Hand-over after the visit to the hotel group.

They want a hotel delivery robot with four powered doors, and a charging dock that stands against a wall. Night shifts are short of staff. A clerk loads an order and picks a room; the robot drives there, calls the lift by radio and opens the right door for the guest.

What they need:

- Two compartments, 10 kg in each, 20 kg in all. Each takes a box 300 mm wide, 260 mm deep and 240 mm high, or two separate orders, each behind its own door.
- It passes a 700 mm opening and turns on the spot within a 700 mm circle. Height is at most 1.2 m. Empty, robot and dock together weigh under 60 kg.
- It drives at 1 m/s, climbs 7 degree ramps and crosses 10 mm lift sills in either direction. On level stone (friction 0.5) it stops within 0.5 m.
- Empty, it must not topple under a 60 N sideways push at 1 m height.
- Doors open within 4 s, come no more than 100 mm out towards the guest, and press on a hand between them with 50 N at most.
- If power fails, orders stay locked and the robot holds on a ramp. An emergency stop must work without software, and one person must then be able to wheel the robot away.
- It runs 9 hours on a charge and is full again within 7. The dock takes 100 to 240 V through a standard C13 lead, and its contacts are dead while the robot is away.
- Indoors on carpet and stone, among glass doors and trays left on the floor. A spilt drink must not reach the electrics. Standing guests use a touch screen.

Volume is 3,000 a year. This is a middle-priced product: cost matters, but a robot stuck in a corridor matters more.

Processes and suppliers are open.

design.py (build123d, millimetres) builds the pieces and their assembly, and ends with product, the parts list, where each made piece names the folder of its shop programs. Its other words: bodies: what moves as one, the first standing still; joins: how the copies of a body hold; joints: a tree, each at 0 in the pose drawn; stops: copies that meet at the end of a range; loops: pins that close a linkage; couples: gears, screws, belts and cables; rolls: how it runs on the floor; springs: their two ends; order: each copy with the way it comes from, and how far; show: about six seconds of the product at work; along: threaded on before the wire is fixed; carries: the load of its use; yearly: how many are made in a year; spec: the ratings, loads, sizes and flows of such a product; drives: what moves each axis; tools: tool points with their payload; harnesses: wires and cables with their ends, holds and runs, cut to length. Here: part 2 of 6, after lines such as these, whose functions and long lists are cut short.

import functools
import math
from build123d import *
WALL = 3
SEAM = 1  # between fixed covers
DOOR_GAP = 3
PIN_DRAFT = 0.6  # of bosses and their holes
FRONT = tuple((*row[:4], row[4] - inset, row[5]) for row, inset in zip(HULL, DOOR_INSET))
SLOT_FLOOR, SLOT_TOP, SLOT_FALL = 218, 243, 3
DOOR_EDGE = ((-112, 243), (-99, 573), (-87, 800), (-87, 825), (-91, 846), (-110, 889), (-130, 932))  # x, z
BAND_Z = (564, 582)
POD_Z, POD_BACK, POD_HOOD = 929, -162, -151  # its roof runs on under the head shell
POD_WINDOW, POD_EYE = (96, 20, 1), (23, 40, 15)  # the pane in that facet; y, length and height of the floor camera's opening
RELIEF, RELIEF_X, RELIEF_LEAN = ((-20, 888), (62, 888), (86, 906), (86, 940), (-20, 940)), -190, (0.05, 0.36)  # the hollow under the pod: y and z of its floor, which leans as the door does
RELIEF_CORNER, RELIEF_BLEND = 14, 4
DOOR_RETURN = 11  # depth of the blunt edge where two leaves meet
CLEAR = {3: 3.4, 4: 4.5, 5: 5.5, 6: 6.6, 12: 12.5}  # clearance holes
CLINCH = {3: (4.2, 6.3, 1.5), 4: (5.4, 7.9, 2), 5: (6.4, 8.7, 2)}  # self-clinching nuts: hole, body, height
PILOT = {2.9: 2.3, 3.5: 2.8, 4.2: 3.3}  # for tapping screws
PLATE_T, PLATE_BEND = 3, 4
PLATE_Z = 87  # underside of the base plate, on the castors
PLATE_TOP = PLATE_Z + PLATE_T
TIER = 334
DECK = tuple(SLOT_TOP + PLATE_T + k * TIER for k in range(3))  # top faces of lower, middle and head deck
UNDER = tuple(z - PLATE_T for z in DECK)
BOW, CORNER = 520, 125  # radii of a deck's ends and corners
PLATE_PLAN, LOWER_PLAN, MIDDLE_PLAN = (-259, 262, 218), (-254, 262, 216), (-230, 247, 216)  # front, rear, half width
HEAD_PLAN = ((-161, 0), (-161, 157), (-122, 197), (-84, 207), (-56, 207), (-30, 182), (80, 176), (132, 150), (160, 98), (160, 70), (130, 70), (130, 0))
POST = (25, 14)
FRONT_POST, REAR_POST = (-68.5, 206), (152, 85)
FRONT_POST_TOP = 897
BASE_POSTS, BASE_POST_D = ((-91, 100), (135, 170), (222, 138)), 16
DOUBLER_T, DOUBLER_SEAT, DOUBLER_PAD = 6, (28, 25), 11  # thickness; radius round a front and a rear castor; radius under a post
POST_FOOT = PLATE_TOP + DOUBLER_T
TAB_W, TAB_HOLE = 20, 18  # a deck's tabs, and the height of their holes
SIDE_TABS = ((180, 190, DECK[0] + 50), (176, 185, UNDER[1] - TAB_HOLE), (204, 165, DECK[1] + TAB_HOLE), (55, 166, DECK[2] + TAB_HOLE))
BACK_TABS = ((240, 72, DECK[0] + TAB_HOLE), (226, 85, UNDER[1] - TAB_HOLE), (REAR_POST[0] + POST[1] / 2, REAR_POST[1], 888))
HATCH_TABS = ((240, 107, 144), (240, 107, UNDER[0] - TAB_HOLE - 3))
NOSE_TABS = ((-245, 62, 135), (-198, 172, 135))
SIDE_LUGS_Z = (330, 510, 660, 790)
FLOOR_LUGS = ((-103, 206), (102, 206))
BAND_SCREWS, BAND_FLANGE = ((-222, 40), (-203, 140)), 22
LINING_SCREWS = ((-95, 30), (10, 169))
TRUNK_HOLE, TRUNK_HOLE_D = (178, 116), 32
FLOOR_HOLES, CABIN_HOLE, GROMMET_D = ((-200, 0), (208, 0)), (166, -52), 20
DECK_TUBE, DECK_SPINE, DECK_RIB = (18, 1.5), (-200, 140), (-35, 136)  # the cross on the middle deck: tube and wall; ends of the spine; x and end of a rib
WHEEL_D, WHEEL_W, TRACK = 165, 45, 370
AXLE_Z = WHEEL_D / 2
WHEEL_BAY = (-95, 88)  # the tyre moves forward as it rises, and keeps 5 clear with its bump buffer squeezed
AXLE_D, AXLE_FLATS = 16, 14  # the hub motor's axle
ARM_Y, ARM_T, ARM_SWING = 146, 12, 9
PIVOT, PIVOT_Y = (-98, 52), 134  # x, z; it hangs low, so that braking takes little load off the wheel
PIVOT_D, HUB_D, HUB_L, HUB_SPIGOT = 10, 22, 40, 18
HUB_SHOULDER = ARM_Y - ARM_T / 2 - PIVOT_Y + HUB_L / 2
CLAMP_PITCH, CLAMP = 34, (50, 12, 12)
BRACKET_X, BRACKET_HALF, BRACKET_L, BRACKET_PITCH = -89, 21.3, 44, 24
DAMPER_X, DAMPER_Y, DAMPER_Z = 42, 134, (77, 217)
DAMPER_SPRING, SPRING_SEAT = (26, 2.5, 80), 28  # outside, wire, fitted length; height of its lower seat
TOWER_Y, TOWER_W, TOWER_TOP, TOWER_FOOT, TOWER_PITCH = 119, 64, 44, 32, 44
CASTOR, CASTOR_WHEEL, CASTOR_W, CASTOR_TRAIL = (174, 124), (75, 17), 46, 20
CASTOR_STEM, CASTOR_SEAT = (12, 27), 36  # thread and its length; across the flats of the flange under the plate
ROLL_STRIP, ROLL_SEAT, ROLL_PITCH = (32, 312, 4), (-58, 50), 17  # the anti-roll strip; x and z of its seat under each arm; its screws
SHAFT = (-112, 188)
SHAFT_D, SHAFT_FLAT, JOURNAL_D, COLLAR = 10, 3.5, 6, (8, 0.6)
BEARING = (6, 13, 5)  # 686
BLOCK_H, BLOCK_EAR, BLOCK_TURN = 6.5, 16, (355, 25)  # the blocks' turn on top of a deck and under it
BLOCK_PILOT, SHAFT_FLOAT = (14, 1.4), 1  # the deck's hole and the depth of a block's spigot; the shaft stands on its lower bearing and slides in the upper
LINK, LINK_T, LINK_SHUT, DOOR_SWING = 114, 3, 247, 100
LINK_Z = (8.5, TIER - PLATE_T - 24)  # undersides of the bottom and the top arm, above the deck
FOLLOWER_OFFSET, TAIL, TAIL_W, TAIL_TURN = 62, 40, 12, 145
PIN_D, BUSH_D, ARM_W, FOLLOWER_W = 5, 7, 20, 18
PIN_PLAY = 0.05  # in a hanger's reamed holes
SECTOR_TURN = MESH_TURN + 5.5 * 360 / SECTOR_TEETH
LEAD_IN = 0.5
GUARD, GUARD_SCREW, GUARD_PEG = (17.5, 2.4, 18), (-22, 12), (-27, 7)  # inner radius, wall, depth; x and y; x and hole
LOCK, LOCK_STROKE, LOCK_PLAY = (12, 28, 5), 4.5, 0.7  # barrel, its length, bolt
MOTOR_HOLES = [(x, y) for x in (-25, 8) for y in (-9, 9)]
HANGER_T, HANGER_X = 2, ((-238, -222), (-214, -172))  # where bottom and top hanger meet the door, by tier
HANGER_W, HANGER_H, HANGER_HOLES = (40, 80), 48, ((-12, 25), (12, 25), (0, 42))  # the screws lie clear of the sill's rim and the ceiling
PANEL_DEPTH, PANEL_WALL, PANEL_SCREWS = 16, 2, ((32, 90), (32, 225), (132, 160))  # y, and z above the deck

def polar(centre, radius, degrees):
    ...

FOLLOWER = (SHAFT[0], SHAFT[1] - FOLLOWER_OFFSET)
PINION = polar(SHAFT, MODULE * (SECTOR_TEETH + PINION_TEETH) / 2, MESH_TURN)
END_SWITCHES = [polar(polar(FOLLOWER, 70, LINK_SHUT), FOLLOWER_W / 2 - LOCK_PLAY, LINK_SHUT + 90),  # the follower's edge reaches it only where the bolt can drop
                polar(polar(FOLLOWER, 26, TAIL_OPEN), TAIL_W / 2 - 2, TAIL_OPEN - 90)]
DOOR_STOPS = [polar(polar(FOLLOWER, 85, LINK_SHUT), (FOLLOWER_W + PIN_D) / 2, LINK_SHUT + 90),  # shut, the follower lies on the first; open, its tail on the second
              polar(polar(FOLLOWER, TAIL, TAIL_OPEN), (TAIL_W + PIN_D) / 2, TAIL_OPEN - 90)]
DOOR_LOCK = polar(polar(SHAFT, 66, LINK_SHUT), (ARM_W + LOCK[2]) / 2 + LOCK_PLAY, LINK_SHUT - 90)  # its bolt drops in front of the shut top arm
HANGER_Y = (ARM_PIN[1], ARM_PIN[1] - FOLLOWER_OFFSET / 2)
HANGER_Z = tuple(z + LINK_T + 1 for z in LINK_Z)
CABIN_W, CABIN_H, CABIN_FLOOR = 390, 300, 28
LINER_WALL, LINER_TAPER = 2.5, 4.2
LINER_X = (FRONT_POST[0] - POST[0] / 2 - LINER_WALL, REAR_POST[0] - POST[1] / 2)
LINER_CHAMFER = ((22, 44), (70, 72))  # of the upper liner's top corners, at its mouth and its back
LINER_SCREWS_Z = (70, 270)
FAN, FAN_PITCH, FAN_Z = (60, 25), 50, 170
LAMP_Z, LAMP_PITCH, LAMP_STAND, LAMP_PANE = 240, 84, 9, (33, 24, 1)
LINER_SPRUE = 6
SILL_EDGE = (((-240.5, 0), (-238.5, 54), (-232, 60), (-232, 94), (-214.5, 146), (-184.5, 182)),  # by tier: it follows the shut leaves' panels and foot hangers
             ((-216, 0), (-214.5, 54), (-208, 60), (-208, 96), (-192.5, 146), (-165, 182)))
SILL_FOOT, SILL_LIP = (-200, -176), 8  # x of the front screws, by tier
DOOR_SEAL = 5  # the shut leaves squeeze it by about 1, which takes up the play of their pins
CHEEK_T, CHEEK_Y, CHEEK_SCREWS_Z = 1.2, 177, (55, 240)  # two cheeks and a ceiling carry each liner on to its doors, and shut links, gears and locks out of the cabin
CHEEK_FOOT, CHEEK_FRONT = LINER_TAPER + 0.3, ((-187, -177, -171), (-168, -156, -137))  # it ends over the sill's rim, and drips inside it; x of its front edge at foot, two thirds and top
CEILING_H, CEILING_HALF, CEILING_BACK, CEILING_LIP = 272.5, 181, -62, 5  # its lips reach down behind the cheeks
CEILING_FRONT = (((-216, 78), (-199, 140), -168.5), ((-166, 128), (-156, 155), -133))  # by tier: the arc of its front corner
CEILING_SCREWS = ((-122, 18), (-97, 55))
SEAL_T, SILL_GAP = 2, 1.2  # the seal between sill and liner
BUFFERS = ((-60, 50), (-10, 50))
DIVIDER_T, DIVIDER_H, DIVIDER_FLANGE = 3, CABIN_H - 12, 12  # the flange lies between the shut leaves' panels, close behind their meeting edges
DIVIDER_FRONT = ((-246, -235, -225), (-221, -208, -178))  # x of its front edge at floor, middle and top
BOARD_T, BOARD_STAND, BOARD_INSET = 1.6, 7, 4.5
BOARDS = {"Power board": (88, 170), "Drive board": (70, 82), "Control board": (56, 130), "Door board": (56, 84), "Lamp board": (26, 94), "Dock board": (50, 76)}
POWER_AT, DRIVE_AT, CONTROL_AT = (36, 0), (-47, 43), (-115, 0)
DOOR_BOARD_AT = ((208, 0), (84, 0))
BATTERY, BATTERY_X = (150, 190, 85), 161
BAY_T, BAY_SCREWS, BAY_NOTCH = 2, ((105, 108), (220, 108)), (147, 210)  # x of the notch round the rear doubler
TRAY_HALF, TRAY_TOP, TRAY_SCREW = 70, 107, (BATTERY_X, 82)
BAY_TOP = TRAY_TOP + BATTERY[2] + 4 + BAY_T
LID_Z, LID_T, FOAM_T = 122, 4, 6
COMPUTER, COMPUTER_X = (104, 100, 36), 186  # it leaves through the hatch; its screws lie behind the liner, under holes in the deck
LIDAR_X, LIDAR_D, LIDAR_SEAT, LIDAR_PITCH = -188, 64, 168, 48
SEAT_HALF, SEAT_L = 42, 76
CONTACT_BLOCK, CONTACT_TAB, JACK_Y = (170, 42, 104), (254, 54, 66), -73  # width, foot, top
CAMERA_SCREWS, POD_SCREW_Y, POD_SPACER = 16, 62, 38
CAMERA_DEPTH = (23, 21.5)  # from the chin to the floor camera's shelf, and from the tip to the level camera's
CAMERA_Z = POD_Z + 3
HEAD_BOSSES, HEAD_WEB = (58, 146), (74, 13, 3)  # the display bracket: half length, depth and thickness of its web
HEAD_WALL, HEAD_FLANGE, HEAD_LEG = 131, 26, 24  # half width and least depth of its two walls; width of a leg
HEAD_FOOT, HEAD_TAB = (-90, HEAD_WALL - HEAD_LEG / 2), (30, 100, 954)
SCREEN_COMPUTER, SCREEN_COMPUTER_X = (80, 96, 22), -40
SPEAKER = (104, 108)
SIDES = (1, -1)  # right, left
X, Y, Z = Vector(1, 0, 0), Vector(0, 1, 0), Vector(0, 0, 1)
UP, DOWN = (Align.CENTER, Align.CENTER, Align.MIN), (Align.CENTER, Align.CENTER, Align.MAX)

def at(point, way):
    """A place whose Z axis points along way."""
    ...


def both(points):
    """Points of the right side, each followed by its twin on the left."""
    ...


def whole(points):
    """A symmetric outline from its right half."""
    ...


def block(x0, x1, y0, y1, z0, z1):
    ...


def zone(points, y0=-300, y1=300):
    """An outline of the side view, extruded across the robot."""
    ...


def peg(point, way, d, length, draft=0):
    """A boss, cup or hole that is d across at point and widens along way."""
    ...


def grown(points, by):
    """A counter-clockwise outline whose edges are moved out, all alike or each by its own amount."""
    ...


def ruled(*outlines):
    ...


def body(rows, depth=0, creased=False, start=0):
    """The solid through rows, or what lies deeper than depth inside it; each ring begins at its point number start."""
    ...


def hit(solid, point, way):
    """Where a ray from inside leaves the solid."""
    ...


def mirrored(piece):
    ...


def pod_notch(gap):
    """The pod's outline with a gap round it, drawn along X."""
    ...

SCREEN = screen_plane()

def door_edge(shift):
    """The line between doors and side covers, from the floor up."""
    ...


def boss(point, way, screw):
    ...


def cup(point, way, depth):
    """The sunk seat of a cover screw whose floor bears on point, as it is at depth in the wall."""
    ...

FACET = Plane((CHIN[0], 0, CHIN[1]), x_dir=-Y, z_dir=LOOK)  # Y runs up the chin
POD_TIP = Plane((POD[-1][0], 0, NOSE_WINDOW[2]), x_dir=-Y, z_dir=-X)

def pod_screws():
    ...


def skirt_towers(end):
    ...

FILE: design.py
# ---------------------------------------------------------------- doors
def hanger_screws(tier):
    return [(HANGER_X[tier][top], HANGER_Y[top] + y, DECK[tier] + HANGER_Z[top] + (HANGER_T - z if top else z)) for top in (0, 1) for y, z in HANGER_HOLES]


@functools.cache
def panel_screws(tier):
    return [(round(hit(body(FRONT), (0, y, DECK[tier] + z), -X).X) + 11, y, DECK[tier] + z) for y, z in PANEL_SCREWS]


def door_skin(tier, depth):
    """The front, with the hollow under the pod in the upper tier."""
    if not tier:
        return body(FRONT, depth)
    floor = lambda y, z: RELIEF_X + depth + RELIEF_LEAN[0] * y + RELIEF_LEAN[1] * (z - RELIEF[0][1])
    with BuildPart() as hollow:
        add(ruled(*([(floor(y, z) - rise, y, z) for y, z in grown(RELIEF, 0.7 * rise + depth / 2)] for rise in (0, 14))))
        fillet([edge for edge in hollow.edges() if edge.bounding_box().size.X > 13 and edge.center().Y > 0 and edge.center().Z < RELIEF[2][1]], RELIEF_CORNER + depth)
        fillet(hollow.faces().sort_by(SortBy.AREA)[-2].edges(), RELIEF_BLEND + depth)
    return body(FRONT, depth) - hollow.part


def door_return(foot, top):
    """Turns the meeting edge inward, so that it presses on a finger with a broad face"""
    edge, sections = DOOR_GAP / 2, []
    for k in range(7):
        x, _, z = hit(body(FRONT), (0, edge, foot + (top - foot) * k / 6), -X)
        sections.append([(x + 2.2, edge + 0.1, z), (x + DOOR_RETURN, edge + 0.3, z), (x + DOOR_RETURN, edge + 2, z), (x + 2.2, edge + 2.2, z)])
    return ruled(*sections)


@functools.cache
def right_door(tier):
    foot, top = ((SLOT_TOP, BAND_Z[0] - 2), (BAND_Z[1] + 2, DOOR_EDGE[-1][1] - 1.5))[tier]
    screws = [(point, 3.5) for point in hanger_screws(tier)] + [(point, 2.9) for point in panel_screws(tier)]
    with BuildPart() as door:
        add(door_skin(tier, 0))
        add(zone([*door_edge(SEAM - DOOR_GAP), (-300, DOOR_EDGE[-1][1]), (-300, 0)], DOOR_GAP / 2) & block(-300, 0, 0, 300, foot, top), mode=Mode.INTERSECT)
        add(door_skin(tier, WALL).cut(door_return(foot + 6, min(top, RELIEF[0][1] - 6) - 2), *(boss(point, -X, size) for point, size in screws)), mode=Mode.SUBTRACT)
        add([peg(point, -X, PILOT[size], point[0] - hit(body(FRONT), point, -X).X - 2.4, -PIN_DRAFT) for point, size in screws], mode=Mode.SUBTRACT)
        if tier:
            add(pod_notch(DOOR_GAP - 1), mode=Mode.SUBTRACT)
    return door.part


def make_right_lower_door():
    return right_door(0)


def make_left_lower_door():
    return mirrored(right_door(0))


def make_right_upper_door():
    return right_door(1)


def make_left_upper_door():
    return mirrored(right_door(1))


def panel_body(tier, depth):
    """A door's inner panel, notched for its two hangers"""
    outline = [(8, 17), (58, 17), (58, 70), (108, 70), (108, 17), (184, 17), (184, 298), (98, 298), (98, 256), (8, 256)]
    with BuildPart() as panel:
        add(ruled(*([(x, y, DECK[tier] + z) for y, z in grown(outline, -depth - lean)] for x, lean in ((-270, 0), (-110, 4)))))
        add(body(FRONT, PANEL_DEPTH - depth), mode=Mode.SUBTRACT)
        add([peg(Vector(point) + X * (PANEL_WALL - depth), X, 9 + 2 * depth, 30, 5) for point in panel_screws(tier)], mode=Mode.SUBTRACT)
    return panel.part


@functools.cache
def right_panel(tier):
    with BuildPart() as panel:
        add(panel_body(tier, 0))
        add(body(FRONT, WALL + 0.4), mode=Mode.INTERSECT)
        add(panel_body(tier, PANEL_WALL), mode=Mode.SUBTRACT)
        add([peg(Vector(point) - X, X, 3.2, 5) for point in panel_screws(tier)], mode=Mode.SUBTRACT)
    return panel.part


def make_right_lower_panel():
    return right_panel(0)


def make_left_lower_panel():
    return mirrored(right_panel(0))


def make_right_upper_panel():
    return right_panel(1)


def make_left_upper_panel():
    return mirrored(right_panel(1))


# ---------------------------------------------------------------- cabin
def liner_outline(tier, back, grow):
    half, foot = CABIN_W / 2, DECK[tier] + CABIN_FLOOR
    wide, high = (near + (far - near) * back for near, far in zip(*LINER_CHAMFER))
    top = [(half, foot + CABIN_H - high), (half - wide, foot + CABIN_H)] if tier else [(half, foot + CABIN_H)]
    with BuildSketch() as outline:
        Polygon(*grown([(-half, foot), (half, foot), *top, *((-y, z) for y, z in reversed(top))], grow - back * LINER_TAPER), align=None)
        fillet(outline.vertices(), 12 + grow)
    return outline.sketch


def liner_body(tier, depth):
    with BuildPart() as tub:
        for back, x in enumerate((LINER_X[0], LINER_X[1] - depth)):
            with BuildSketch(Plane.YZ.offset(x)):
                add(liner_outline(tier, back, LINER_WALL - depth))
        loft(ruled=True)
    return tub.part


def groove_ribs(plane, length, height):
    """Two ribs between which the divider slides."""
    with BuildPart() as ribs:
        with BuildSketch(plane):
            with GridLocations(1, DIVIDER_T + 2.2, 1, 2):
                Rectangle(length, 1.8)
        extrude(amount=height, taper=1)
    return ribs.part


def lamp_rest(tier):
    """The tip of the stub that backs the middle of the lamp board."""
    return Vector(LINER_X[1] + LAMP_STAND, 0, DECK[tier] + LAMP_Z - 9)


def roof_notches(tier, grow):
    """Open the liner's roof under the door motors' rear screws."""
    front, roof = LINER_X[0], DECK[tier] + CABIN_FLOOR + CABIN_H
    outline = grown(whole([(front - 2, 14), (front + 22, 13)])[::-1], grow)
    return [ruled(*([(x, side * PINION[1] + y, z) for x, y in outline] for z in (roof - 4, roof + 20))) for side in SIDES]


def liner(tier):
    front, back = LINER_X
    middle = DECK[tier] + CABIN_FLOOR + CABIN_H / 2
    with BuildPart() as tub:
        add(liner_body(tier, 0))
        with BuildSketch(Plane.YZ.offset(front)):  # the flanges that lie on the front posts
            with Locations((0, middle - 22 * tier)):
                RectangleRounded(2 * FRONT_POST[1] + 12, CABIN_H - 32 - 44 * tier, 4)
        extrude(amount=LINER_WALL)
        add([liner_body(tier, LINER_WALL), *roof_notches(tier, 0)], mode=Mode.SUBTRACT)
        add(groove_ribs(Plane((back - LINER_WALL, 0, middle), x_dir=Z, z_dir=-X), CABIN_H - 30, 8))
        lamp_screws = both([(back + LAMP_STAND, LAMP_PITCH / 2, DECK[tier] + LAMP_Z)])
        add([peg(point, -X, 6, LAMP_STAND, 1) for point in lamp_screws])
        add(peg(lamp_rest(tier), -X, LINER_SPRUE, LAMP_STAND, 1))
        add([peg(point, -X, PILOT[2.9], LAMP_STAND) for point in lamp_screws], mode=Mode.SUBTRACT)
        with BuildSketch(Plane.YZ.offset(back)):
            with Locations(*((side * REAR_POST[1], DECK[tier] + z) for z in LINER_SCREWS_Z for side in SIDES)):
                Circle(CLEAR[4] / 2)
            with Locations((0, DECK[tier] + FAN_Z)):
                with GridLocations(FAN_PITCH, FAN_PITCH, 2, 2):
                    Circle(CLEAR[4] / 2)
                with GridLocations(34, 8, 2, 5):
                    SlotOverall(20, 4)
            with Locations((0, DECK[tier] + LAMP_Z)), GridLocations(LAMP_PITCH / 2, 7, 2, 3):  # for the lamps, under their panes
                SlotOverall(28, 4)
        extrude(amount=-LINER_WALL, mode=Mode.SUBTRACT)
        add([peg((front, side * FRONT_POST[1], z), X, CLEAR[4], 5) for z in SIDE_LUGS_Z[2 * tier:2 * tier + 2] for side in SIDES], mode=Mode.SUBTRACT)
        add([peg(point, X, CLEAR[4], 5) for point in cheek_screws(tier)], mode=Mode.SUBTRACT)
    return tub.part


def make_lower_liner():
    return liner(0)


def make_upper_liner():
    return liner(1)


def sill_screws(tier):
    return both([(x, y, DECK[tier]) for x, y in ((SILL_FOOT[tier], 48), (-112, 40), (-97, 122))])


def sill_plan(tier, inset, rear):
    middle, bow, step, straight, corner, side = (Vector(p) + Vector(polar((0, 0), inset, -turn)) for p, turn in zip(SILL_EDGE[tier], (0, 25, 25, 0, 30, 65)))
    back, left = Vector(LINER_X[0] - SILL_GAP - rear, side.Y), lambda *points: [Vector(p.X, -p.Y) for p in points]
    with BuildSketch() as outline:
        with BuildLine():
            ThreePointArc(side, corner, straight)
            Polyline(straight, step, bow)
            ThreePointArc(bow, *left(middle, bow))
            Polyline(*left(bow, step, straight))
            ThreePointArc(*left(straight, corner, side))
            Polyline(*left(side, back), back, side)
        make_face()
    return outline.sketch


def sill_body(tier, depth):
    top = DECK[tier] + CABIN_FLOOR
    with BuildPart() as slab:
        for z, inset in ((top - 2 * SILL_LIP, depth), (top - depth, depth + 0.6)):
            with BuildSketch(Plane.XY.offset(z)):
                add(sill_plan(tier, inset, inset))
        loft(ruled=True)
    return slab.part


def sill_rim(tier):
    """Makes a tray of the sill, into which the liner drains; it holds a spilt glass."""
    with BuildPart() as rim:
        for insets, rear, mode in (((0.8, 1), (0.7, 0.76), Mode.ADD), ((3.2, 3), (0, 0), Mode.SUBTRACT)):
            for k in (0, 1):
                with BuildSketch(Plane.XY.offset(DECK[tier] + CABIN_FLOOR + k * LINER_TAPER)):
                    add(sill_plan(tier, insets[k], rear[k]))
            loft(ruled=True, mode=mode)
    return rim.part


def gearbox_notches(grow):
    """Where the upper sill's lip stands clear of the lower doors' gearboxes."""
    top = DECK[1] + CABIN_FLOOR
    return [ruled(*([(LINER_X[0] + u * 8, side * PINION[1] + v * (half + grow), z) for u, v in ((-1, -1), (1, -1), (1, 1), (-1, 1))]
                    for z, half in ((top - SILL_LIP, 18), (top - LINER_WALL + grow, 17.5)))) for side in SIDES]


def sill(tier):
    front, top = SILL_EDGE[tier][0][0], DECK[tier] + CABIN_FLOOR
    with BuildPart() as shelf:
        add(sill_body(tier, 0))
        split(bisect_by=Plane.XY.offset(top - SILL_LIP))
        add(sill_body(tier, LINER_WALL), mode=Mode.SUBTRACT)
        add([peg(point, Z, 15, CABIN_FLOOR - 1, 1.5) for point in sill_screws(tier)])
        add([cup(point, Z, 0) for point in sill_screws(tier)], mode=Mode.SUBTRACT)
        with Locations(*sill_screws(tier)):
            Cylinder(CLEAR[3] / 2, 10, mode=Mode.SUBTRACT)
        if tier:
            add(gearbox_notches(0), mode=Mode.SUBTRACT)
        add(groove_ribs(Plane(((front + LINER_X[0]) / 2, 0, top), x_dir=X, z_dir=Z), LINER_X[0] - front - 20, 10))
        add(sill_rim(tier))
    return shelf.part


def make_lower_sill():
    return sill(0)


def make_upper_sill():
    return sill(1)


def make_sill_seal():
    """Sticks on the liner's rim, Y up from the cabin's floor; its raised ends close the corners beside the sill."""
    half = [(CHEEK_Y, 0), (CHEEK_Y, CHEEK_FOOT), (CABIN_W / 2, CHEEK_FOOT), (CABIN_W / 2, -LINER_WALL), (132, -LINER_WALL), (132, -SILL_LIP)]
    with BuildPart() as seal:
        with BuildSketch():
            Polygon(*half[::-1], *((-x, y) for x, y in half), align=None)
        extrude(amount=SEAL_T)
    return seal.part


def door_seal(tier):
    """Sticks on the sill's front lip. Its hollow is left out"""
    with BuildPart() as seal:
        with BuildSketch(Plane.XY.offset(DECK[tier] + CABIN_FLOOR - SILL_LIP + 0.5)):
            add(sill_plan(tier, 0.3 - DOOR_SEAL, 0))
            add(sill_plan(tier, 0.6, 0), mode=Mode.SUBTRACT)
        extrude(amount=SILL_LIP - 1)
        split(bisect_by=Plane.YZ.offset(SILL_EDGE[tier][-1][0] - 3), keep=Keep.BOTTOM)
    return seal.part


def cheek_screws(tier):
    return both([(LINER_X[0], FRONT_POST[1], DECK[tier] + z) for z in CHEEK_SCREWS_Z])


@functools.cache
def right_cheek(tier):
    """Stands between the cabin and the door's shaft; its flange lies on the liner's rim."""
    floor, mouth, t = DECK[tier] + CABIN_FLOOR, LINER_X[0], CHEEK_T
    top = floor + CEILING_H - 0.3
    with BuildPart() as cheek:
        with BuildSketch(Plane.XY.offset(floor + CHEEK_FOOT)):
            add(folded([(CHEEK_FRONT[tier][0], CHEEK_Y + t / 2), (mouth - t / 2, CHEEK_Y + t / 2), (mouth - t / 2, CABIN_W / 2 + LINER_WALL)], t, t))
        extrude(amount=top - floor - CHEEK_FOOT)
        with BuildSketch(Plane.YZ.offset(mouth)), Locations(*((FRONT_POST[1] - 6, DECK[tier] + z) for z in CHEEK_SCREWS_Z)):
            RectangleRounded(24, 20, 4)
        extrude(amount=-t)
        front = zip(CHEEK_FRONT[tier], (floor + CHEEK_FOOT, floor + CEILING_H * 2 / 3, top))
        add(zone([(-200, floor), *front, (-200, top)]), mode=Mode.SUBTRACT)
        add([peg(point, -X, CLEAR[4], t) for point in cheek_screws(tier)[::2]], mode=Mode.SUBTRACT)
    return cheek.part


def make_right_lower_cheek():
    return right_cheek(0)


def make_left_lower_cheek():
    return mirrored(right_cheek(0))


def make_right_upper_cheek():
    return right_cheek(1)


def make_left_upper_cheek():
    return mirrored(right_cheek(1))


def ceiling_screws(tier):
    return both([(x, y, UNDER[tier + 1]) for x, y in CEILING_SCREWS])


def under_ceiling(tier, depth):
    """The room under a ceiling, with the divider's channel and the screws' wells, grown by depth into the wall."""
    floor = DECK[tier] + CABIN_FLOOR
    with BuildPart() as room:
        with BuildSketch(Plane.YZ) as channel:
            with Locations((0, floor + CEILING_H)):
                Trapezoid(DIVIDER_T + 1.6 + 2 * depth, DIVIDER_H + 1.5 - CEILING_H + depth, 88.5, align=(Align.CENTER, Align.MIN))
            fillet(channel.vertices().group_by(Axis.Y)[-1], 1 + depth)
        extrude(amount=-260)
        add(block(-260, 0, -220, 220, floor, floor + CEILING_H + depth))
        add([cup(point, -Z, WALL * depth / LINER_WALL) for point in ceiling_screws(tier)])
    return room.part


def ceiling(tier):
    """Hangs under the door drives. Behind them its upstand rises to the liner's roof."""
    level, mouth, half, t = DECK[tier] + CABIN_FLOOR + CEILING_H, LINER_X[0], CEILING_HALF, LINER_WALL
    start, middle, end = CEILING_FRONT[tier]
    with BuildPart() as upstand:
        with BuildSketch(Plane.XY.offset(level + t)):
            Polygon(*whole([(CEILING_BACK - 0.2, half - 0.2), (mouth + 0.5, half - 0.2)]), align=None)
        extrude(amount=CABIN_H - CEILING_H, taper=1)
        with BuildSketch(Plane.XY.offset(level + t)):
            Polygon(*whole([(CEILING_BACK - t, half - t), (mouth - 5, half - t)]), align=None)
        extrude(amount=CABIN_H - CEILING_H, taper=-1, mode=Mode.SUBTRACT)
        with BuildSketch(Plane.YZ.offset(mouth)):
            add(liner_outline(tier, (CEILING_BACK - mouth) / (LINER_X[1] - mouth), -1))
        extrude(amount=CEILING_BACK - mouth, mode=Mode.INTERSECT)
    with BuildPart() as panel:
        with BuildSketch(Plane.XY.offset(level)):
            with BuildLine():
                Polyline((CEILING_BACK, 0), (CEILING_BACK, half), (end, half))
                ThreePointArc((end, half), middle, start)
                Line(start, (start[0], 0))
                mirror(about=Plane.XZ)
            make_face()
        extrude(amount=UNDER[tier + 1] - level, taper=PIN_DRAFT)
        add(under_ceiling(tier, t), mode=Mode.INTERSECT)
        if tier:  # the channel begins behind the pod
            add(zone([(start[0] - 1, level + t + 1), (POD_BACK + 5, level + 25), (start[0] - 1, level + 25)], -8, 8), mode=Mode.SUBTRACT)
        add(upstand.part)
        add(under_ceiling(tier, 0), mode=Mode.SUBTRACT)
        with Locations(*ceiling_screws(tier)):
            Hole(CLEAR[3] / 2)
        with BuildSketch(Plane.XY.offset(level)), Locations(*both([((end + mouth) / 2, half - 1.2)])):
            Rectangle(mouth - end - 10, 2.4)
        extrude(amount=-CEILING_LIP, taper=3)
    return panel.part


def make_lower_ceiling():
    return ceiling(0)


def make_upper_ceiling():
    return ceiling(1)


def divider(tier):
    """Lies in its own XY plane, Y up from the cabin's floor. Either shut leaf keeps it in by the flange on its front edge, which is also its grip."""
    back = LINER_X[1] - LINER_WALL - 0.5
    front = list(zip(DIVIDER_FRONT[tier], (LINER_TAPER, DIVIDER_H / 2, DIVIDER_H)))
    with BuildPart() as board:
        with BuildSketch() as outline:
            Polygon((back, LINER_TAPER), (back, DIVIDER_H), *front[::-1], align=None)
            fillet(outline.vertices().group_by(Axis.X)[-1], 6)
        extrude(amount=DIVIDER_T)
        strip = [*((x + 3, y) for x, y in front), *front[::-1]]
        add([ruled(*([(x, y, DIVIDER_T / 2 + side * z) for x, y in grown(strip, -inset)] for z, inset in ((0, 0.2), (DIVIDER_FLANGE / 2, 0.4)))) for side in SIDES])
    return board.part


def make_lower_divider():
    return divider(0)


def make_upper_divider():
    return divider(1)


# ---------------------------------------------------------------- frame
def deck_plan(front, rear, half, corner=CORNER):
    with BuildSketch() as outline:
        Rectangle(800, 2 * half)
        for centre, turn in ((front + BOW, 0), (rear - BOW, 180)):
            with Locations(Pos(centre, 0) * Rot(0, 0, turn)):
                Circle(BOW, mode=Mode.INTERSECT)
        fillet(outline.vertices(), corner)
    return outline.sketch


def folded(points, thickness, radius):
    """The section of a bent strip whose middle runs through points."""
    line = [Vector(p) for p in points]
    normals = [(b - a).normalized().cross(Z) for a, b in zip(line, line[1:])]
    mitres = [(n + m) / (1 + n.dot(m)) * thickness / 2 for n, m in zip(normals[:1] + normals, normals + normals[-1:])]
    with BuildSketch() as section:
        Polygon(*(p + m for p, m in zip(line, mitres)), *(p - m for p, m in zip(line[::-1], mitres[::-1])), align=None)
        for k in range(1, len(line) - 1):
            turn = math.copysign(1, normals[k - 1].cross(normals[k]).Z)
            for side, r in ((turn, radius + thickness), (-turn, radius)):
                fillet(section.vertices().sort_by_distance(line[k] + mitres[k] * side)[0], r)
    return section.sketch


def tab(point, way, under, hole, width=TAB_W, more=()):
    """A tab bent out of a deck: its outer face looks along way and has its hole at point. Gives the notch and the tab."""
    plane = Plane((point[0], point[1], under), x_dir=way, z_dir=way.cross(Z))
    high, root = point[2] - under, -PLATE_T - PLATE_BEND - 2
    tip = high + math.copysign(8, high)
    with BuildPart() as notch:
        with BuildSketch(plane), Locations((root, 0)):
            Rectangle(abs(tip) + 14, PLATE_T, align=Align.MIN)
        extrude(amount=width / 2 + PLATE_T, both=True)
    with BuildPart() as flange:
        with BuildSketch(plane):
            add(folded([(root, PLATE_T / 2), (-PLATE_T / 2, PLATE_T / 2), (-PLATE_T / 2, tip)], PLATE_T, PLATE_BEND))
        extrude(amount=width / 2, both=True)
        add([peg((point[0], point[1], z), -way, hole, PLATE_T) for z in (point[2], *more)], mode=Mode.SUBTRACT)
    return notch.part, flange.part


def deck(outline, under, holes, tabs):
    """A plate from its outline, its holes as (diameter, places) and its tabs."""
    with BuildPart() as plate:
        with BuildSketch(Plane.XY.offset(under)):
            add(outline)
            for d, places in holes:
                with Locations(*(tuple(p)[:2] for p in places)):
                    Circle(d / 2, mode=Mode.SUBTRACT)
        extrude(amount=PLATE_T)
        add([notch for notch, _ in tabs], mode=Mode.SUBTRACT)
        add([flange for _, flange in tabs])
    return plate.part


def outward(point):
    return Y * math.copysign(1, point[1])


def board_holes(name, centre=(0, 0)):
    if name == "Lamp board":
        return both([(0, LAMP_PITCH / 2)])
    length, width = BOARDS[name]
    rows = (-1, 0, 1) if width > 150 else (-1, 1)
    return [(centre[0] + u * (length / 2 - BOARD_INSET), centre[1] + v * (width / 2 - BOARD_INSET)) for u in SIDES for v in rows]


def grid(centre, dx, dy):
    return [(centre[0] + u * dx / 2, centre[1] + v * dy / 2) for u in SIDES for v in SIDES]


CASTORS = both([(-CASTOR[0], CASTOR[1]), CASTOR])
BRACKET_SCREWS = both([(BRACKET_X + u * BRACKET_PITCH / 2, PIVOT_Y) for u in SIDES])
TOWER_SCREWS = both([(DAMPER_X + u * TOWER_PITCH / 2, TOWER_Y - TOWER_FOOT + 9) for u in SIDES])
FLOOR_SCREWS = both(FLOOR_LUGS) + skirt_towers(-1) + skirt_towers(1)
LID_SCREWS = both([(*HATCH_TABS[0][:2], LID_Z)])
GUARD_SCREWS = both([(PINION[0] + GUARD_SCREW[0], PINION[1] - GUARD_SCREW[1])])
SEAT_SCREWS = grid((LIDAR_X, 0), SEAT_L - 24, 2 * SEAT_HALF + 24)
BASE_STANDOFFS = [*board_holes("Power board", POWER_AT), *(p for c in both([DRIVE_AT]) for p in board_holes("Drive board", c)), *board_holes("Control board", CONTROL_AT)]
BLOCK_SCREWS = [both([polar(SHAFT, u * BLOCK_EAR, turn) for u in SIDES]) for turn in BLOCK_TURN]
MOTOR_SCREWS = both([(PINION[0] - x, PINION[1] + y) for x, y in MOTOR_HOLES])
COMPUTER_SCREWS = grid((COMPUTER_X, 0), 40, COMPUTER[1] + 12)
SCREEN_COMPUTER_SCREWS = grid((SCREEN_COMPUTER_X, 0), SCREEN_COMPUTER[0] + 12, SCREEN_COMPUTER[1] - 12)
SPEAKER_SCREWS = both([(SPEAKER[0], SPEAKER[1] + v * 31) for v in SIDES])
CAMERA_FOOT_SCREWS = both([(POD_BACK + 15, 76)])
FRONT_POST_TABS = both([(FRONT_POST[0], FRONT_POST[1] - POST[1] / 2, DECK[1] + TAB_HOLE - 1)])
REAR_POST_TABS = both([(REAR_POST[0] + POST[1] / 2, REAR_POST[1], DECK[1] + TAB_HOLE)])
HEAD_POST_TABS = both([(FRONT_POST[0], FRONT_POST[1] - POST[1] / 2, FRONT_POST_TOP - 8)])


def make_base_plate():
    with BuildSketch() as outline:
        add(deck_plan(*PLATE_PLAN))
        with Locations(*both([(sum(WHEEL_BAY) / 2, TRACK / 2 + 22)])):  # wheel bays
            RectangleRounded(WHEEL_BAY[1] - WHEEL_BAY[0], 100, 5, mode=Mode.SUBTRACT)
        with Locations(*both([(0, ARM_Y + 4)])):  # for the arms and dampers
            RectangleRounded(124, 68, 5, mode=Mode.SUBTRACT)
        with Locations(*both([(-10, ARM_Y - 20)])):  # for the motor leads
            RectangleRounded(36, 50, 5, mode=Mode.SUBTRACT)
    holes = [(CLEAR[CASTOR_STEM[0]], CASTORS), (CLEAR[6], both(BASE_POSTS)), (CLINCH[5][0], BRACKET_SCREWS + TOWER_SCREWS), (4.2, BASE_STANDOFFS), (GROMMET_D, FLOOR_HOLES),
             (3, SEAT_SCREWS + both([TRAY_SCREW])), (CLINCH[4][0], both(BAY_SCREWS) + FLOOR_SCREWS)]
    tabs = [*(tab(p, -X, PLATE_Z, CLEAR[4]) for p in both(NOSE_TABS)), *(tab(p, X, PLATE_Z, CLINCH[4][0], more=[LID_Z]) for p in both(HATCH_TABS[:1])),
            *(tab(p, X, PLATE_Z, CLINCH[4][0]) for p in both([CONTACT_TAB]))]
    return deck(outline.sketch, PLATE_Z, holes, tabs)


def doubler(rear):
    """Lies on the base plate, clamped by a castor's nut and by the posts, and takes a blow on the castor straight to them."""
    stem, posts = CASTORS[2 * rear], BASE_POSTS[1:] if rear else BASE_POSTS[:1]
    pads = [(Vector(stem), DOUBLER_SEAT[rear]), *((Vector(post), DOUBLER_PAD) for post in reversed(posts))]
    with BuildPart() as plate:
        with BuildSketch():
            corners = []
            for (a, ra), (b, rb) in zip(pads, pads[1:] + pads[:1]):
                out = (b - a).normalized().rotate(Axis.Z, -math.degrees(math.acos((ra - rb) / (b - a).length)))
                corners += [a + out * ra, b + out * rb]
                with Locations(a):
                    Circle(ra)
            Polygon(*corners, align=None)
            for d, places in ((CASTOR_STEM[0], [stem]), (6, posts)):
                with Locations(*places):
                    Circle(CLEAR[d] / 2, mode=Mode.SUBTRACT)
        extrude(amount=DOUBLER_T / 2, both=True)
    return plate.part


def make_front_doubler():
    return doubler(0)


def make_rear_doubler():
    return doubler(1)


def make_lower_deck():
    holes = [(CLEAR[6], both([*BASE_POSTS, FRONT_POST, REAR_POST])), (TRUNK_HOLE_D, both([TRUNK_HOLE])), (BLOCK_PILOT[0], both([SHAFT])), (10, COMPUTER_SCREWS),
             (3, BLOCK_SCREWS[0] + sill_screws(0) + both(LINING_SCREWS) + both(BUFFERS))]
    tabs = [*(tab(p, outward(p), UNDER[0], CLEAR[4]) for p in both(SIDE_TABS[:1])), *(tab(p, X, UNDER[0], CLINCH[4][0]) for p in both([BACK_TABS[0], HATCH_TABS[1]]))]
    return deck(deck_plan(*LOWER_PLAN), UNDER[0], holes, tabs)


def drive_holes(tier):
    """Holes in the deck above a tier, for its two door drives and their board."""
    return [(3, BLOCK_SCREWS[1] + GUARD_SCREWS), (11, both([PINION])), (CLEAR[3], MOTOR_SCREWS), (CLEAR[4], both([FOLLOWER, *DOOR_STOPS])), (8, both(END_SWITCHES)),
            (BLOCK_PILOT[0], both([SHAFT])), (LOCK[0], both([DOOR_LOCK])), (GUARD_PEG[1], both([(PINION[0] + GUARD_PEG[0], PINION[1])])), (4.2, board_holes("Door board", DOOR_BOARD_AT[tier]))]


def countersunk(plate, points, way):
    """Seats for ISO 10642 M3 heads, opening along way."""
    with BuildPart() as sunk:
        add(plate)
        with Locations(*(at(point, way) for point in points)):
            CounterSinkHole(CLEAR[3] / 2, 3.4, PLATE_T, 90)
    return sunk.part

def make_middle_deck(drilled=True):
    holes = [*drive_holes(0), (TRUNK_HOLE_D, both([TRUNK_HOLE])), (GROMMET_D, [CABIN_HOLE]), (3, BLOCK_SCREWS[0] + both(BAND_SCREWS) + sill_screws(1) + both(BUFFERS + CEILING_SCREWS))]
    tabs = [*(tab(p, outward(p), UNDER[1], CLEAR[4]) for p in both(SIDE_TABS[1:3])), *(tab(p, X, UNDER[1], CLINCH[4][0]) for p in both(BACK_TABS[1:2])),
            *(tab(p, outward(p), UNDER[1], CLINCH[5][0]) for p in FRONT_POST_TABS), *(tab(p, -X, UNDER[1], CLEAR[5]) for p in REAR_POST_TABS)]
    with BuildSketch() as outline:
        add(deck_plan(*MIDDLE_PLAN))
        with Locations(*both([(PINION[0] - 32, PINION[1])])):  # a door motor slides forward in this slot, from under the upper liner
            SlotCenterToCenter(64, GUARD_PEG[1] + 0.1, mode=Mode.SUBTRACT)
    plate = deck(outline.sketch, UNDER[1], holes, tabs)
    return countersunk(plate, [(x, y, UNDER[1]) for x, y in MOTOR_SCREWS], -Z) if drilled else plate


def deck_tube(length):
    """Stitch-welded on the middle deck, under the upper cabin's floor."""
    size, wall = DECK_TUBE
    with BuildPart() as tube:
        with BuildSketch():
            RectangleRounded(size, size, wall + 0.5)
            RectangleRounded(size - 2 * wall, size - 2 * wall, 0.5, mode=Mode.SUBTRACT)
        extrude(amount=length)
    return tube.part


def make_deck_spine():
    return deck_tube(DECK_SPINE[1] - DECK_SPINE[0])


def make_deck_rib():
    return deck_tube(DECK_RIB[1] - DECK_TUBE[0] / 2)


def make_head_deck(drilled=True):
    with BuildSketch() as outline:
        Polygon(*whole(HEAD_PLAN[1:-1])[::-1], align=None)
        fillet(outline.vertices(), 5)
    holes = [*drive_holes(1), (CLEAR[6], both([REAR_POST])), (CLEAR[4], both([HEAD_FOOT])), (3, CAMERA_FOOT_SCREWS + SCREEN_COMPUTER_SCREWS + SPEAKER_SCREWS + both(CEILING_SCREWS))]
    tabs = [*(tab(p, outward(p), UNDER[2], CLEAR[4]) for p in both(SIDE_TABS[3:])), *(tab(p, -X, UNDER[2], CLEAR[4]) for p in both([HEAD_TAB])),
            *(tab(p, outward(p), UNDER[2], CLINCH[5][0]) for p in HEAD_POST_TABS)]
    plate = deck(outline.sketch, UNDER[2], holes, tabs)
    return countersunk(plate, [(x, y, UNDER[2]) for x, y in MOTOR_SCREWS], -Z) if drilled else plate


def front_post_holes():
    """Place, way, diameter and depth of each hole; the post stands on its own origin."""
    long, thick = POST
    heights = [*SIDE_LUGS_Z, *(deck_z + z for deck_z in DECK[:2] for z in CHEEK_SCREWS_Z)]
    return [((0, 0, 0), Z, 6, 16), *(((-long / 2, 0, z - DECK[0]), X, 4, 12) for z in heights),
            *(((0, -thick / 2, p[2] - DECK[0]), Y, CLEAR[5], thick) for p in (FRONT_POST_TABS[0], HEAD_POST_TABS[0]))]


def rear_post_holes():
    thick = POST[1]
    heights = [(tier * TIER + z, 4) for tier in (0, 1) for z in LINER_SCREWS_Z] + [(REAR_POST_TABS[0][2] - DECK[0], 5), (BACK_TABS[2][2] - DECK[0], 4)]
    return [((0, 0, 0), Z, 6, 16), ((0, 0, UNDER[2] - DECK[0]), -Z, 6, 15), *(((0, -thick / 2, z), Y, d, thick) for z, d in heights)]


TAP_DRILL = {3: 2.5, 4: 3.3, 5: 4.2, 6: 5}


def tapped(point, way, d, depth):
    """A blind thread, with the drilled room under it."""
    return peg(point, way, d, depth) + peg(point, way, TAP_DRILL[d], depth + 3)


def frame_post(length, holes):
    with BuildPart() as post:
        Box(*POST, length, align=UP)
        add([peg(*hole) if hole[3] == POST[1] else tapped(*hole) for hole in holes], mode=Mode.SUBTRACT)
    return post.part


def make_front_post():
    return frame_post(FRONT_POST_TOP - DECK[0], front_post_holes())


def make_rear_post():
    return frame_post(UNDER[2] - DECK[0], rear_post_holes())


def make_base_post():
    length = UNDER[0] - POST_FOOT
    with BuildPart() as post:
        Cylinder(BASE_POST_D / 2, length, align=UP)
        chamfer(post.edges().filter_by(GeomType.CIRCLE), 0.5)
        add([tapped((0, 0, 0), Z, 6, 16), tapped((0, 0, length), -Z, 6, 16)], mode=Mode.SUBTRACT)
    return post.part


def hat(half, top, foot, length, thickness):
    """A bridge of sheet on the base plate, with its feet turned out; half is its inside."""
    y, low, high = half + thickness / 2, PLATE_TOP + thickness / 2, top - thickness / 2
    with BuildPart() as bridge:
        with BuildSketch(Plane.YZ):
            add(folded([(-half - foot, low), (-y, low), (-y, high), (y, high), (y, low), (half + foot, low)], thickness, thickness))
        extrude(amount=length / 2, both=True)
    return bridge.part


def make_battery_bay():
    half, low = BATTERY[0] / 2 - 6, BAY_TOP - BAY_T / 2
    with BuildPart() as bay:
        add(hat(BATTERY[1] / 2 + 1, BAY_TOP, 19, 2 * half, BAY_T))
        with BuildSketch(Plane.XZ):  # the stop in front of the battery
            add(folded([(-half, low), (-half - 7, low), (-half - 7, low - 16)], BAY_T, BAY_T))
        extrude(amount=70, both=True)
        add(block(*(x - BATTERY_X for x in BAY_NOTCH), -120, 120, PLATE_TOP, POST_FOOT + 2), mode=Mode.SUBTRACT)
        with Locations(*((x - BATTERY_X, y, PLATE_TOP) for x, y in both(BAY_SCREWS))):
            Cylinder(CLEAR[4] / 2, 10, mode=Mode.SUBTRACT)
        with Locations(*((x - BATTERY_X, y, BAY_TOP) for x, y in COMPUTER_SCREWS)):
            Cylinder(CLINCH[3][0] / 2, 10, mode=Mode.SUBTRACT)
    return bay.part


def make_battery_tray():
    """Lifts the battery to the sill of its hatch."""
    with BuildPart() as tray:
        add(hat(TRAY_HALF, TRAY_TOP, 19, BATTERY[0] - 12, BAY_T))
        with Locations(*both([(0, TRAY_SCREW[1], PLATE_TOP)])):
            Cylinder(CLEAR[3] / 2, 10, mode=Mode.SUBTRACT)
    return tray.part


def make_battery_lid():
    with BuildPart() as lid:
        with BuildSketch():
            RectangleRounded(2 * HATCH_TABS[0][1] + 18, 22, 3)
            with GridLocations(2 * HATCH_TABS[0][1], 1, 2, 1):
                Circle(CLEAR[4] / 2, mode=Mode.SUBTRACT)
        extrude(amount=LID_T)
    return lid.part


def make_foam_pad():
    with BuildPart() as pad:
        with BuildSketch():
            RectangleRounded(120, 18, 3)
        extrude(amount=FOAM_T)
    return pad.part


def make_lidar_seat():
    with BuildPart() as seat:
        add(hat(SEAT_HALF, LIDAR_SEAT, 20, SEAT_L, 2))
        with Locations(*((x - LIDAR_X, y, PLATE_TOP) for x, y in SEAT_SCREWS)):
            Cylinder(CLEAR[3] / 2, 10, mode=Mode.SUBTRACT)
        with Locations((0, 0, LIDAR_SEAT)), GridLocations(LIDAR_PITCH, LIDAR_PITCH, 2, 2):
            Cylinder(CLEAR[3] / 2, 10, mode=Mode.SUBTRACT)
    return seat.part


SHELVES = [face.offset(-depth) for face, depth in zip((FACET, POD_TIP), CAMERA_DEPTH)]  # together the cameras see from 82 degrees down to 32 up
CAMERAS = [shelf.location * Pos(-side * POD_EYE[0], 0) for shelf, side in zip(SHELVES, SIDES)]


def make_camera_bracket():
    """A foot with two ears for the pod, and between them a slanted shelf for the floor camera and an upright one for the level camera."""
    rear, low = POD_BACK + 22, DECK[2] + 1
    with BuildPart() as bracket:
        with BuildSketch(Plane.XZ):
            add(folded([(rear, low), (POD_BACK + 1, low), (POD_BACK + 1, CAMERA_Z + 8)], 2, 2))
        extrude(amount=84, both=True)
        add(block(POD_BACK, POD_BACK + 7, -52, 52, DECK[2], CAMERA_Z + 8), mode=Mode.SUBTRACT)
        add([peg((POD_BACK, y, z), X, 3.8, 2) for _, y, z in pod_screws()], mode=Mode.SUBTRACT)
        for shelf in map(Plane, CAMERAS):
            tip, up = shelf.from_local_coords((0, 9, -1)), shelf.y_dir
            knee = tip - up * ((tip.Z - low) / up.Z)
            with BuildSketch(Plane.XZ.offset(-tip.Y)):
                add(folded([(rear, low), (knee.X, low), (tip.X, tip.Z)], 2, 2))
            extrude(amount=POD_EYE[0] - 2, both=True)
            with BuildSketch(shelf):
                RectangleRounded(16, 10, 2)  # for the camera's plug
                with GridLocations(2 * CAMERA_SCREWS, 1, 2, 1):
                    Circle(CLEAR[3] / 2)
            extrude(amount=-2, mode=Mode.SUBTRACT)
        with Locations(*((x, y, DECK[2]) for x, y in CAMERA_FOOT_SCREWS)):
            Cylinder(CLEAR[3] / 2, 6, mode=Mode.SUBTRACT)
    return bracket.part


def make_display_bracket():
    """Carries the head on four legs near the head deck's posts. Its walls stiffen the web right across; it stands 5 clear of the display, which hangs on its glass."""
    half, depth, t = HEAD_WEB
    low = SCREEN.from_local_coords((-half, 0, -depth - t / 2))
    rear, foot = HEAD_TAB[0] - t / 2, HEAD_TAB[2] - 9
    high = low + SCREEN.x_dir * ((rear - low.X) / SCREEN.x_dir.X)
    with BuildPart() as bracket:
        with BuildSketch(Plane.XZ):
            add(folded([(HEAD_FOOT[0] + 9, DECK[2] + t / 2), (low.X, DECK[2] + t / 2), (low.X, low.Z), (rear, high.Z), (rear, foot)], t, PLATE_BEND))
        extrude(amount=HEAD_WALL, both=True)
        with BuildSketch(Plane.YZ.offset(low.X - t)), Locations((0, low.Z - HEAD_FLANGE)):  # the cables pass between the legs
            RectangleRounded(2 * HEAD_FOOT[1] - HEAD_LEG, 60, 10, align=(Align.CENTER, Align.MAX))
        extrude(amount=40, mode=Mode.SUBTRACT)
        with BuildSketch(Plane.YZ.offset(rear - t)) as arches:
            inner, outer, top = HEAD_TAB[1] - HEAD_LEG / 2, HEAD_TAB[1] + HEAD_LEG / 2, high.Z - HEAD_FLANGE - 6
            Polygon((-inner, foot), (inner, foot), (inner - 10, top), (10 - inner, top), align=None)
            fillet(arches.vertices().group_by(Axis.Y)[-1], 10)
            for side in SIDES:
                Polygon(*[(side * outer, foot), (side * HEAD_WALL, foot), (side * HEAD_WALL, top)][::side], align=None)
        extrude(amount=2 * t, mode=Mode.SUBTRACT)
        with BuildSketch(SCREEN.offset(-depth)):
            RectangleRounded(2 * HEAD_BOSSES[0] + 14, 2 * HEAD_BOSSES[1] + 14, 5)
        extrude(amount=-t)
        with BuildSketch(SCREEN.offset(-depth)):
            RectangleRounded(80, 200, 12)  # for the display's plug and its warm air
            with GridLocations(2 * HEAD_BOSSES[0], 2 * HEAD_BOSSES[1], 2, 2):
                Circle(1.9)
        extrude(amount=-t, mode=Mode.SUBTRACT)
        add([peg((x, y, DECK[2]), Z, CLINCH[4][0], t) for x, y in both([HEAD_FOOT])], mode=Mode.SUBTRACT)
        add([peg(point, -X, CLINCH[4][0], t) for point in both([HEAD_TAB])], mode=Mode.SUBTRACT)
    return bracket.part


# ---------------------------------------------------------------- suspension
def turned(profile):
    """A piece turned about Z from its (radius, z) outline."""
    with BuildPart() as piece:
        with BuildSketch(Plane.XZ):
            Polygon(*profile, align=None)
        revolve(axis=Axis.Z)
    return piece.part


CLAMP_FACE = AXLE_Z - AXLE_FLATS / 2 + 0.6  # the cap bears on the axle, not on the arm
ROLL_SCREWS = [ROLL_SEAT[0] + u * ROLL_PITCH / 2 for u in SIDES]


def make_suspension_arm(drilled=True):
    """Lies in its own XY plane, as seen from the side."""
    x, z = PIVOT
    seat = [(ROLL_SEAT[0] + u * (ROLL_STRIP[0] / 2 + 3), ROLL_SEAT[1]) for u in (-1, 1)]
    with BuildPart() as arm:
        with BuildSketch() as outline:
            Polygon((x - 16, z - 7), (x - 7, z - 16), (x + 9, z - 16), *seat, (-29, CLAMP_FACE), (29, CLAMP_FACE), (32, DAMPER_Z[0] - 11), (54, DAMPER_Z[0] - 11), (54, 88), (12, 103), (-26, 103),
                    (-58, 74), (x - 7, z + 16), (x - 16, z + 7), align=None)
            fillet(outline.vertices(), 4)
            with Locations((0, AXLE_Z + AXLE_FLATS / 2)):
                Rectangle(AXLE_D + 0.3, 20, align=(Align.CENTER, Align.MAX), mode=Mode.SUBTRACT)
            with Locations(PIVOT):
                Circle(HUB_SPIGOT / 2 + 0.1, mode=Mode.SUBTRACT)
        extrude(amount=ARM_T)
        if drilled:
            add([tapped((u * CLAMP_PITCH / 2, CLAMP_FACE, ARM_T / 2), Y, 6, 15) for u in SIDES], mode=Mode.SUBTRACT)
            add([tapped((screw_x, ROLL_SEAT[1], ARM_T / 2), Y, 6, 12) for screw_x in ROLL_SCREWS], mode=Mode.SUBTRACT)
            add(peg((DAMPER_X, DAMPER_Z[0], 0), Z, 6, ARM_T), mode=Mode.SUBTRACT)
    return arm.part


def make_anti_roll_strip():
    """Joins the arms, which rise together freely but twist it when the body leans: the lean then goes to the outer tyre, 61 outside the castors."""
    length, width, t = ROLL_STRIP
    with BuildPart() as strip:
        with BuildSketch():
            RectangleRounded(length, width, 4)
            with GridLocations(ROLL_PITCH, 2 * ARM_Y, 2, 2):
                Circle(CLEAR[6] / 2, mode=Mode.SUBTRACT)
        extrude(amount=t)
    return strip.part


def make_arm_hub():
    """The arm is welded against its shoulder."""
    r, spigot, c = HUB_D / 2, HUB_SPIGOT / 2, LEAD_IN
    with BuildPart() as hub:
        add(turned([(0, 0), (r - c, 0), (r, c), (r, HUB_SHOULDER), (spigot, HUB_SHOULDER), (spigot, HUB_L - c), (spigot - c, HUB_L), (0, HUB_L)]))
        with Locations((0, 0, HUB_L), Rot(180, 0, 0)):
            CounterSinkHole(6, 6 + c, HUB_L, 90)  # 12 H7 for the bushes
    return hub.part


def make_axle_cap():
    with BuildPart() as cap:
        Box(*CLAMP, align=DOWN)
        with GridLocations(CLAMP_PITCH, 1, 2, 1):
            Hole(CLEAR[6] / 2)
    return cap.part


PIVOT_GRIP = 2 * (BRACKET_HALF + PLATE_T) + 0.3


def make_pivot_pin():
    r, g = PIVOT_D / 2 - 0.02, PIVOT_GRIP
    return turned([(0, -3), (7, -3), (7, 0), (r, 0), (r, g), (4, g), (4, g + 1.1), (r, g + 1.1), (r, g + 3.2), (r - 0.8, g + 4), (0, g + 4)])  # groove for DIN 6799 8


def make_pivot_bracket():
    """Hangs under the base plate, Z down."""
    x, y, high, half = PIVOT[0] - BRACKET_X, BRACKET_HALF + PLATE_T / 2, PLATE_Z - PIVOT[1], BRACKET_L / 2
    with BuildPart() as bracket:
        with BuildSketch(Plane.YZ):
            add(folded([(-y, high + 12), (-y, PLATE_T / 2), (y, PLATE_T / 2), (y, high + 12)], PLATE_T, 3))
        extrude(amount=half, both=True)
        add(zone([(-half, 0), (half, 0), (half, 20), (x + 7, high + 12), (x - 7, high + 12), (-half, high + 6)]), mode=Mode.INTERSECT)
        with Locations(at((x, 0, high), Y)):
            Cylinder(PIVOT_D / 2, 60, mode=Mode.SUBTRACT)
        with GridLocations(BRACKET_PITCH, 1, 2, 1):
            Hole(CLEAR[5] / 2)
    return bracket.part


def make_damper_tower():
    """Its outer face is the XZ plane; the foot points to -Y."""
    high = DAMPER_Z[1] - PLATE_TOP
    with BuildPart() as tower:
        with BuildSketch(Plane.YZ):
            add(folded([(-TOWER_FOOT, 2), (-2, 2), (-2, high + 13)], 4, 4))
        extrude(amount=TOWER_W / 2, both=True)
        with BuildSketch(Plane.XZ):
            Polygon((-TOWER_W, -1), (TOWER_W, -1), (TOWER_W / 2, 26), (TOWER_TOP / 2, high + 13), (-TOWER_TOP / 2, high + 13), (-TOWER_W / 2, 26), align=None)
            with Locations((0, high)):
                Circle(4.1, mode=Mode.SUBTRACT)
        extrude(amount=50, both=True, mode=Mode.INTERSECT)
        with Locations((0, 9 - TOWER_FOOT)), GridLocations(TOWER_PITCH, 1, 2, 1):
            Hole(CLEAR[5] / 2)
    return tower.part


def sleeve(outside, bore, length):
    with BuildPart() as tube:
        with BuildSketch():
            Circle(outside / 2)
            Circle(bore / 2, mode=Mode.SUBTRACT)
        extrude(amount=length)
    return tube.part


def make_damper_spring():
    outside, wire, length = DAMPER_SPRING
    return sleeve(outside, outside - 2 * wire, length)


# ---------------------------------------------------------------- door drives
def d_hole(d, flat, turn=0):
    with BuildSketch() as hole:
        Circle(d / 2)
        with Locations(Rot(0, 0, turn) * Pos(flat, 0)):
            Rectangle(d, d, align=(Align.MIN, Align.CENTER), mode=Mode.SUBTRACT)
    return hole.sketch


SHAFT_ROOM = TIER - PLATE_T  # between two decks; the shaft's origin lies on the lower one
FLAT_ENDS = (LINK_Z[0] + LINK_T, LINK_Z[1])  # the arms are welded against the flats' ends, in a jig whose bar passes both eyes


def make_door_shaft():
    r, j, seat = SHAFT_D / 2, JOURNAL_D / 2, BLOCK_H - BEARING[2] + 0.3
    end = [(0, seat), (j - 0.4, seat), (j, seat + 0.4), (j, BLOCK_H), (COLLAR[0] / 2, BLOCK_H), (COLLAR[0] / 2, BLOCK_H + COLLAR[1]), (r, BLOCK_H + COLLAR[1])]
    with BuildPart() as shaft:
        add(turned(end + [(radius, SHAFT_ROOM - z - SHAFT_FLOAT * (z >= BLOCK_H)) for radius, z in reversed(end)]))
        add([block(SHAFT_FLAT, 10, -5, 5, 0, FLAT_ENDS[0]), block(SHAFT_FLAT, 10, -5, 5, FLAT_ENDS[1], SHAFT_ROOM)], mode=Mode.SUBTRACT)
    return shaft.part


def make_bearing_block():
    with BuildPart() as housing:
        with BuildSketch():
            SlotCenterToCenter(2 * BLOCK_EAR, 10)
        extrude(amount=3, taper=1)
        Cone(9.5, 9.3, BLOCK_H, align=UP)
        r, deep = BLOCK_PILOT[0] / 2 - 0.05, BLOCK_PILOT[1]
        add(turned([(0, -deep), (r - LEAD_IN, -deep), (r, LEAD_IN - deep), (r, 0), (0, 0)]))
        with Locations((0, 0, BLOCK_H)):
            CounterSinkHole(BEARING[1] / 2 + 0.08, BEARING[1] / 2 + 0.4, BEARING[2], 90)
            Hole(5, BLOCK_H)  # blind: the spigot closes the deck's hole
        with Locations((0, 0, BLOCK_H - BEARING[2])), PolarLocations(BEARING[1] / 2 + 0.7, 6, 30):  # crush ribs, 0.1 into the bearing
            Cylinder(0.8, 3, align=UP)
        with GridLocations(2 * BLOCK_EAR, 1, 2, 1):
            Hole(CLEAR[3] / 2)
    return housing.part


def make_door_arm():
    with BuildPart() as arm:
        with BuildSketch():
            SlotCenterPoint((LINK / 2, 0), (LINK, 0), ARM_W)
            add(d_hole(SHAFT_D + 0.06, SHAFT_FLAT + 0.03, SECTOR_TURN - LINK_SHUT), mode=Mode.SUBTRACT)
            with Locations((LINK, 0)):
                Circle(BUSH_D / 2, mode=Mode.SUBTRACT)
        extrude(amount=LINK_T)
    return arm.part


def make_door_follower():
    """Shut, its edge lies under the first end switch; open, its tail lies under the second."""
    with BuildPart() as link:
        with BuildSketch() as outline:
            SlotCenterPoint((LINK / 2, 0), (LINK, 0), FOLLOWER_W)
            SlotCenterPoint(polar((0, 0), TAIL / 2, TAIL_TURN), polar((0, 0), TAIL, TAIL_TURN), TAIL_W)
            for turn in (TAIL_TURN - 42, TAIL_TURN + 42):
                fillet(outline.vertices().sort_by_distance((*polar((0, 0), 10, turn), 0))[0], 3)
            with Locations((0, 0), (LINK, 0)):
                Circle(BUSH_D / 2, mode=Mode.SUBTRACT)
        extrude(amount=LINK_T)
    return link.part


def clip_end(grip):
    """The outline of a 5 mm pivot from its shoulder, with the groove for DIN 6799 4."""
    r = (PIN_D - PIN_PLAY) / 2
    return [(r, 0), (r, grip), (2, grip), (2, grip + 0.8), (r, grip + 0.8), (r, grip + 1.8), (r - 0.3, grip + 2.1), (0, grip + 2.1)]
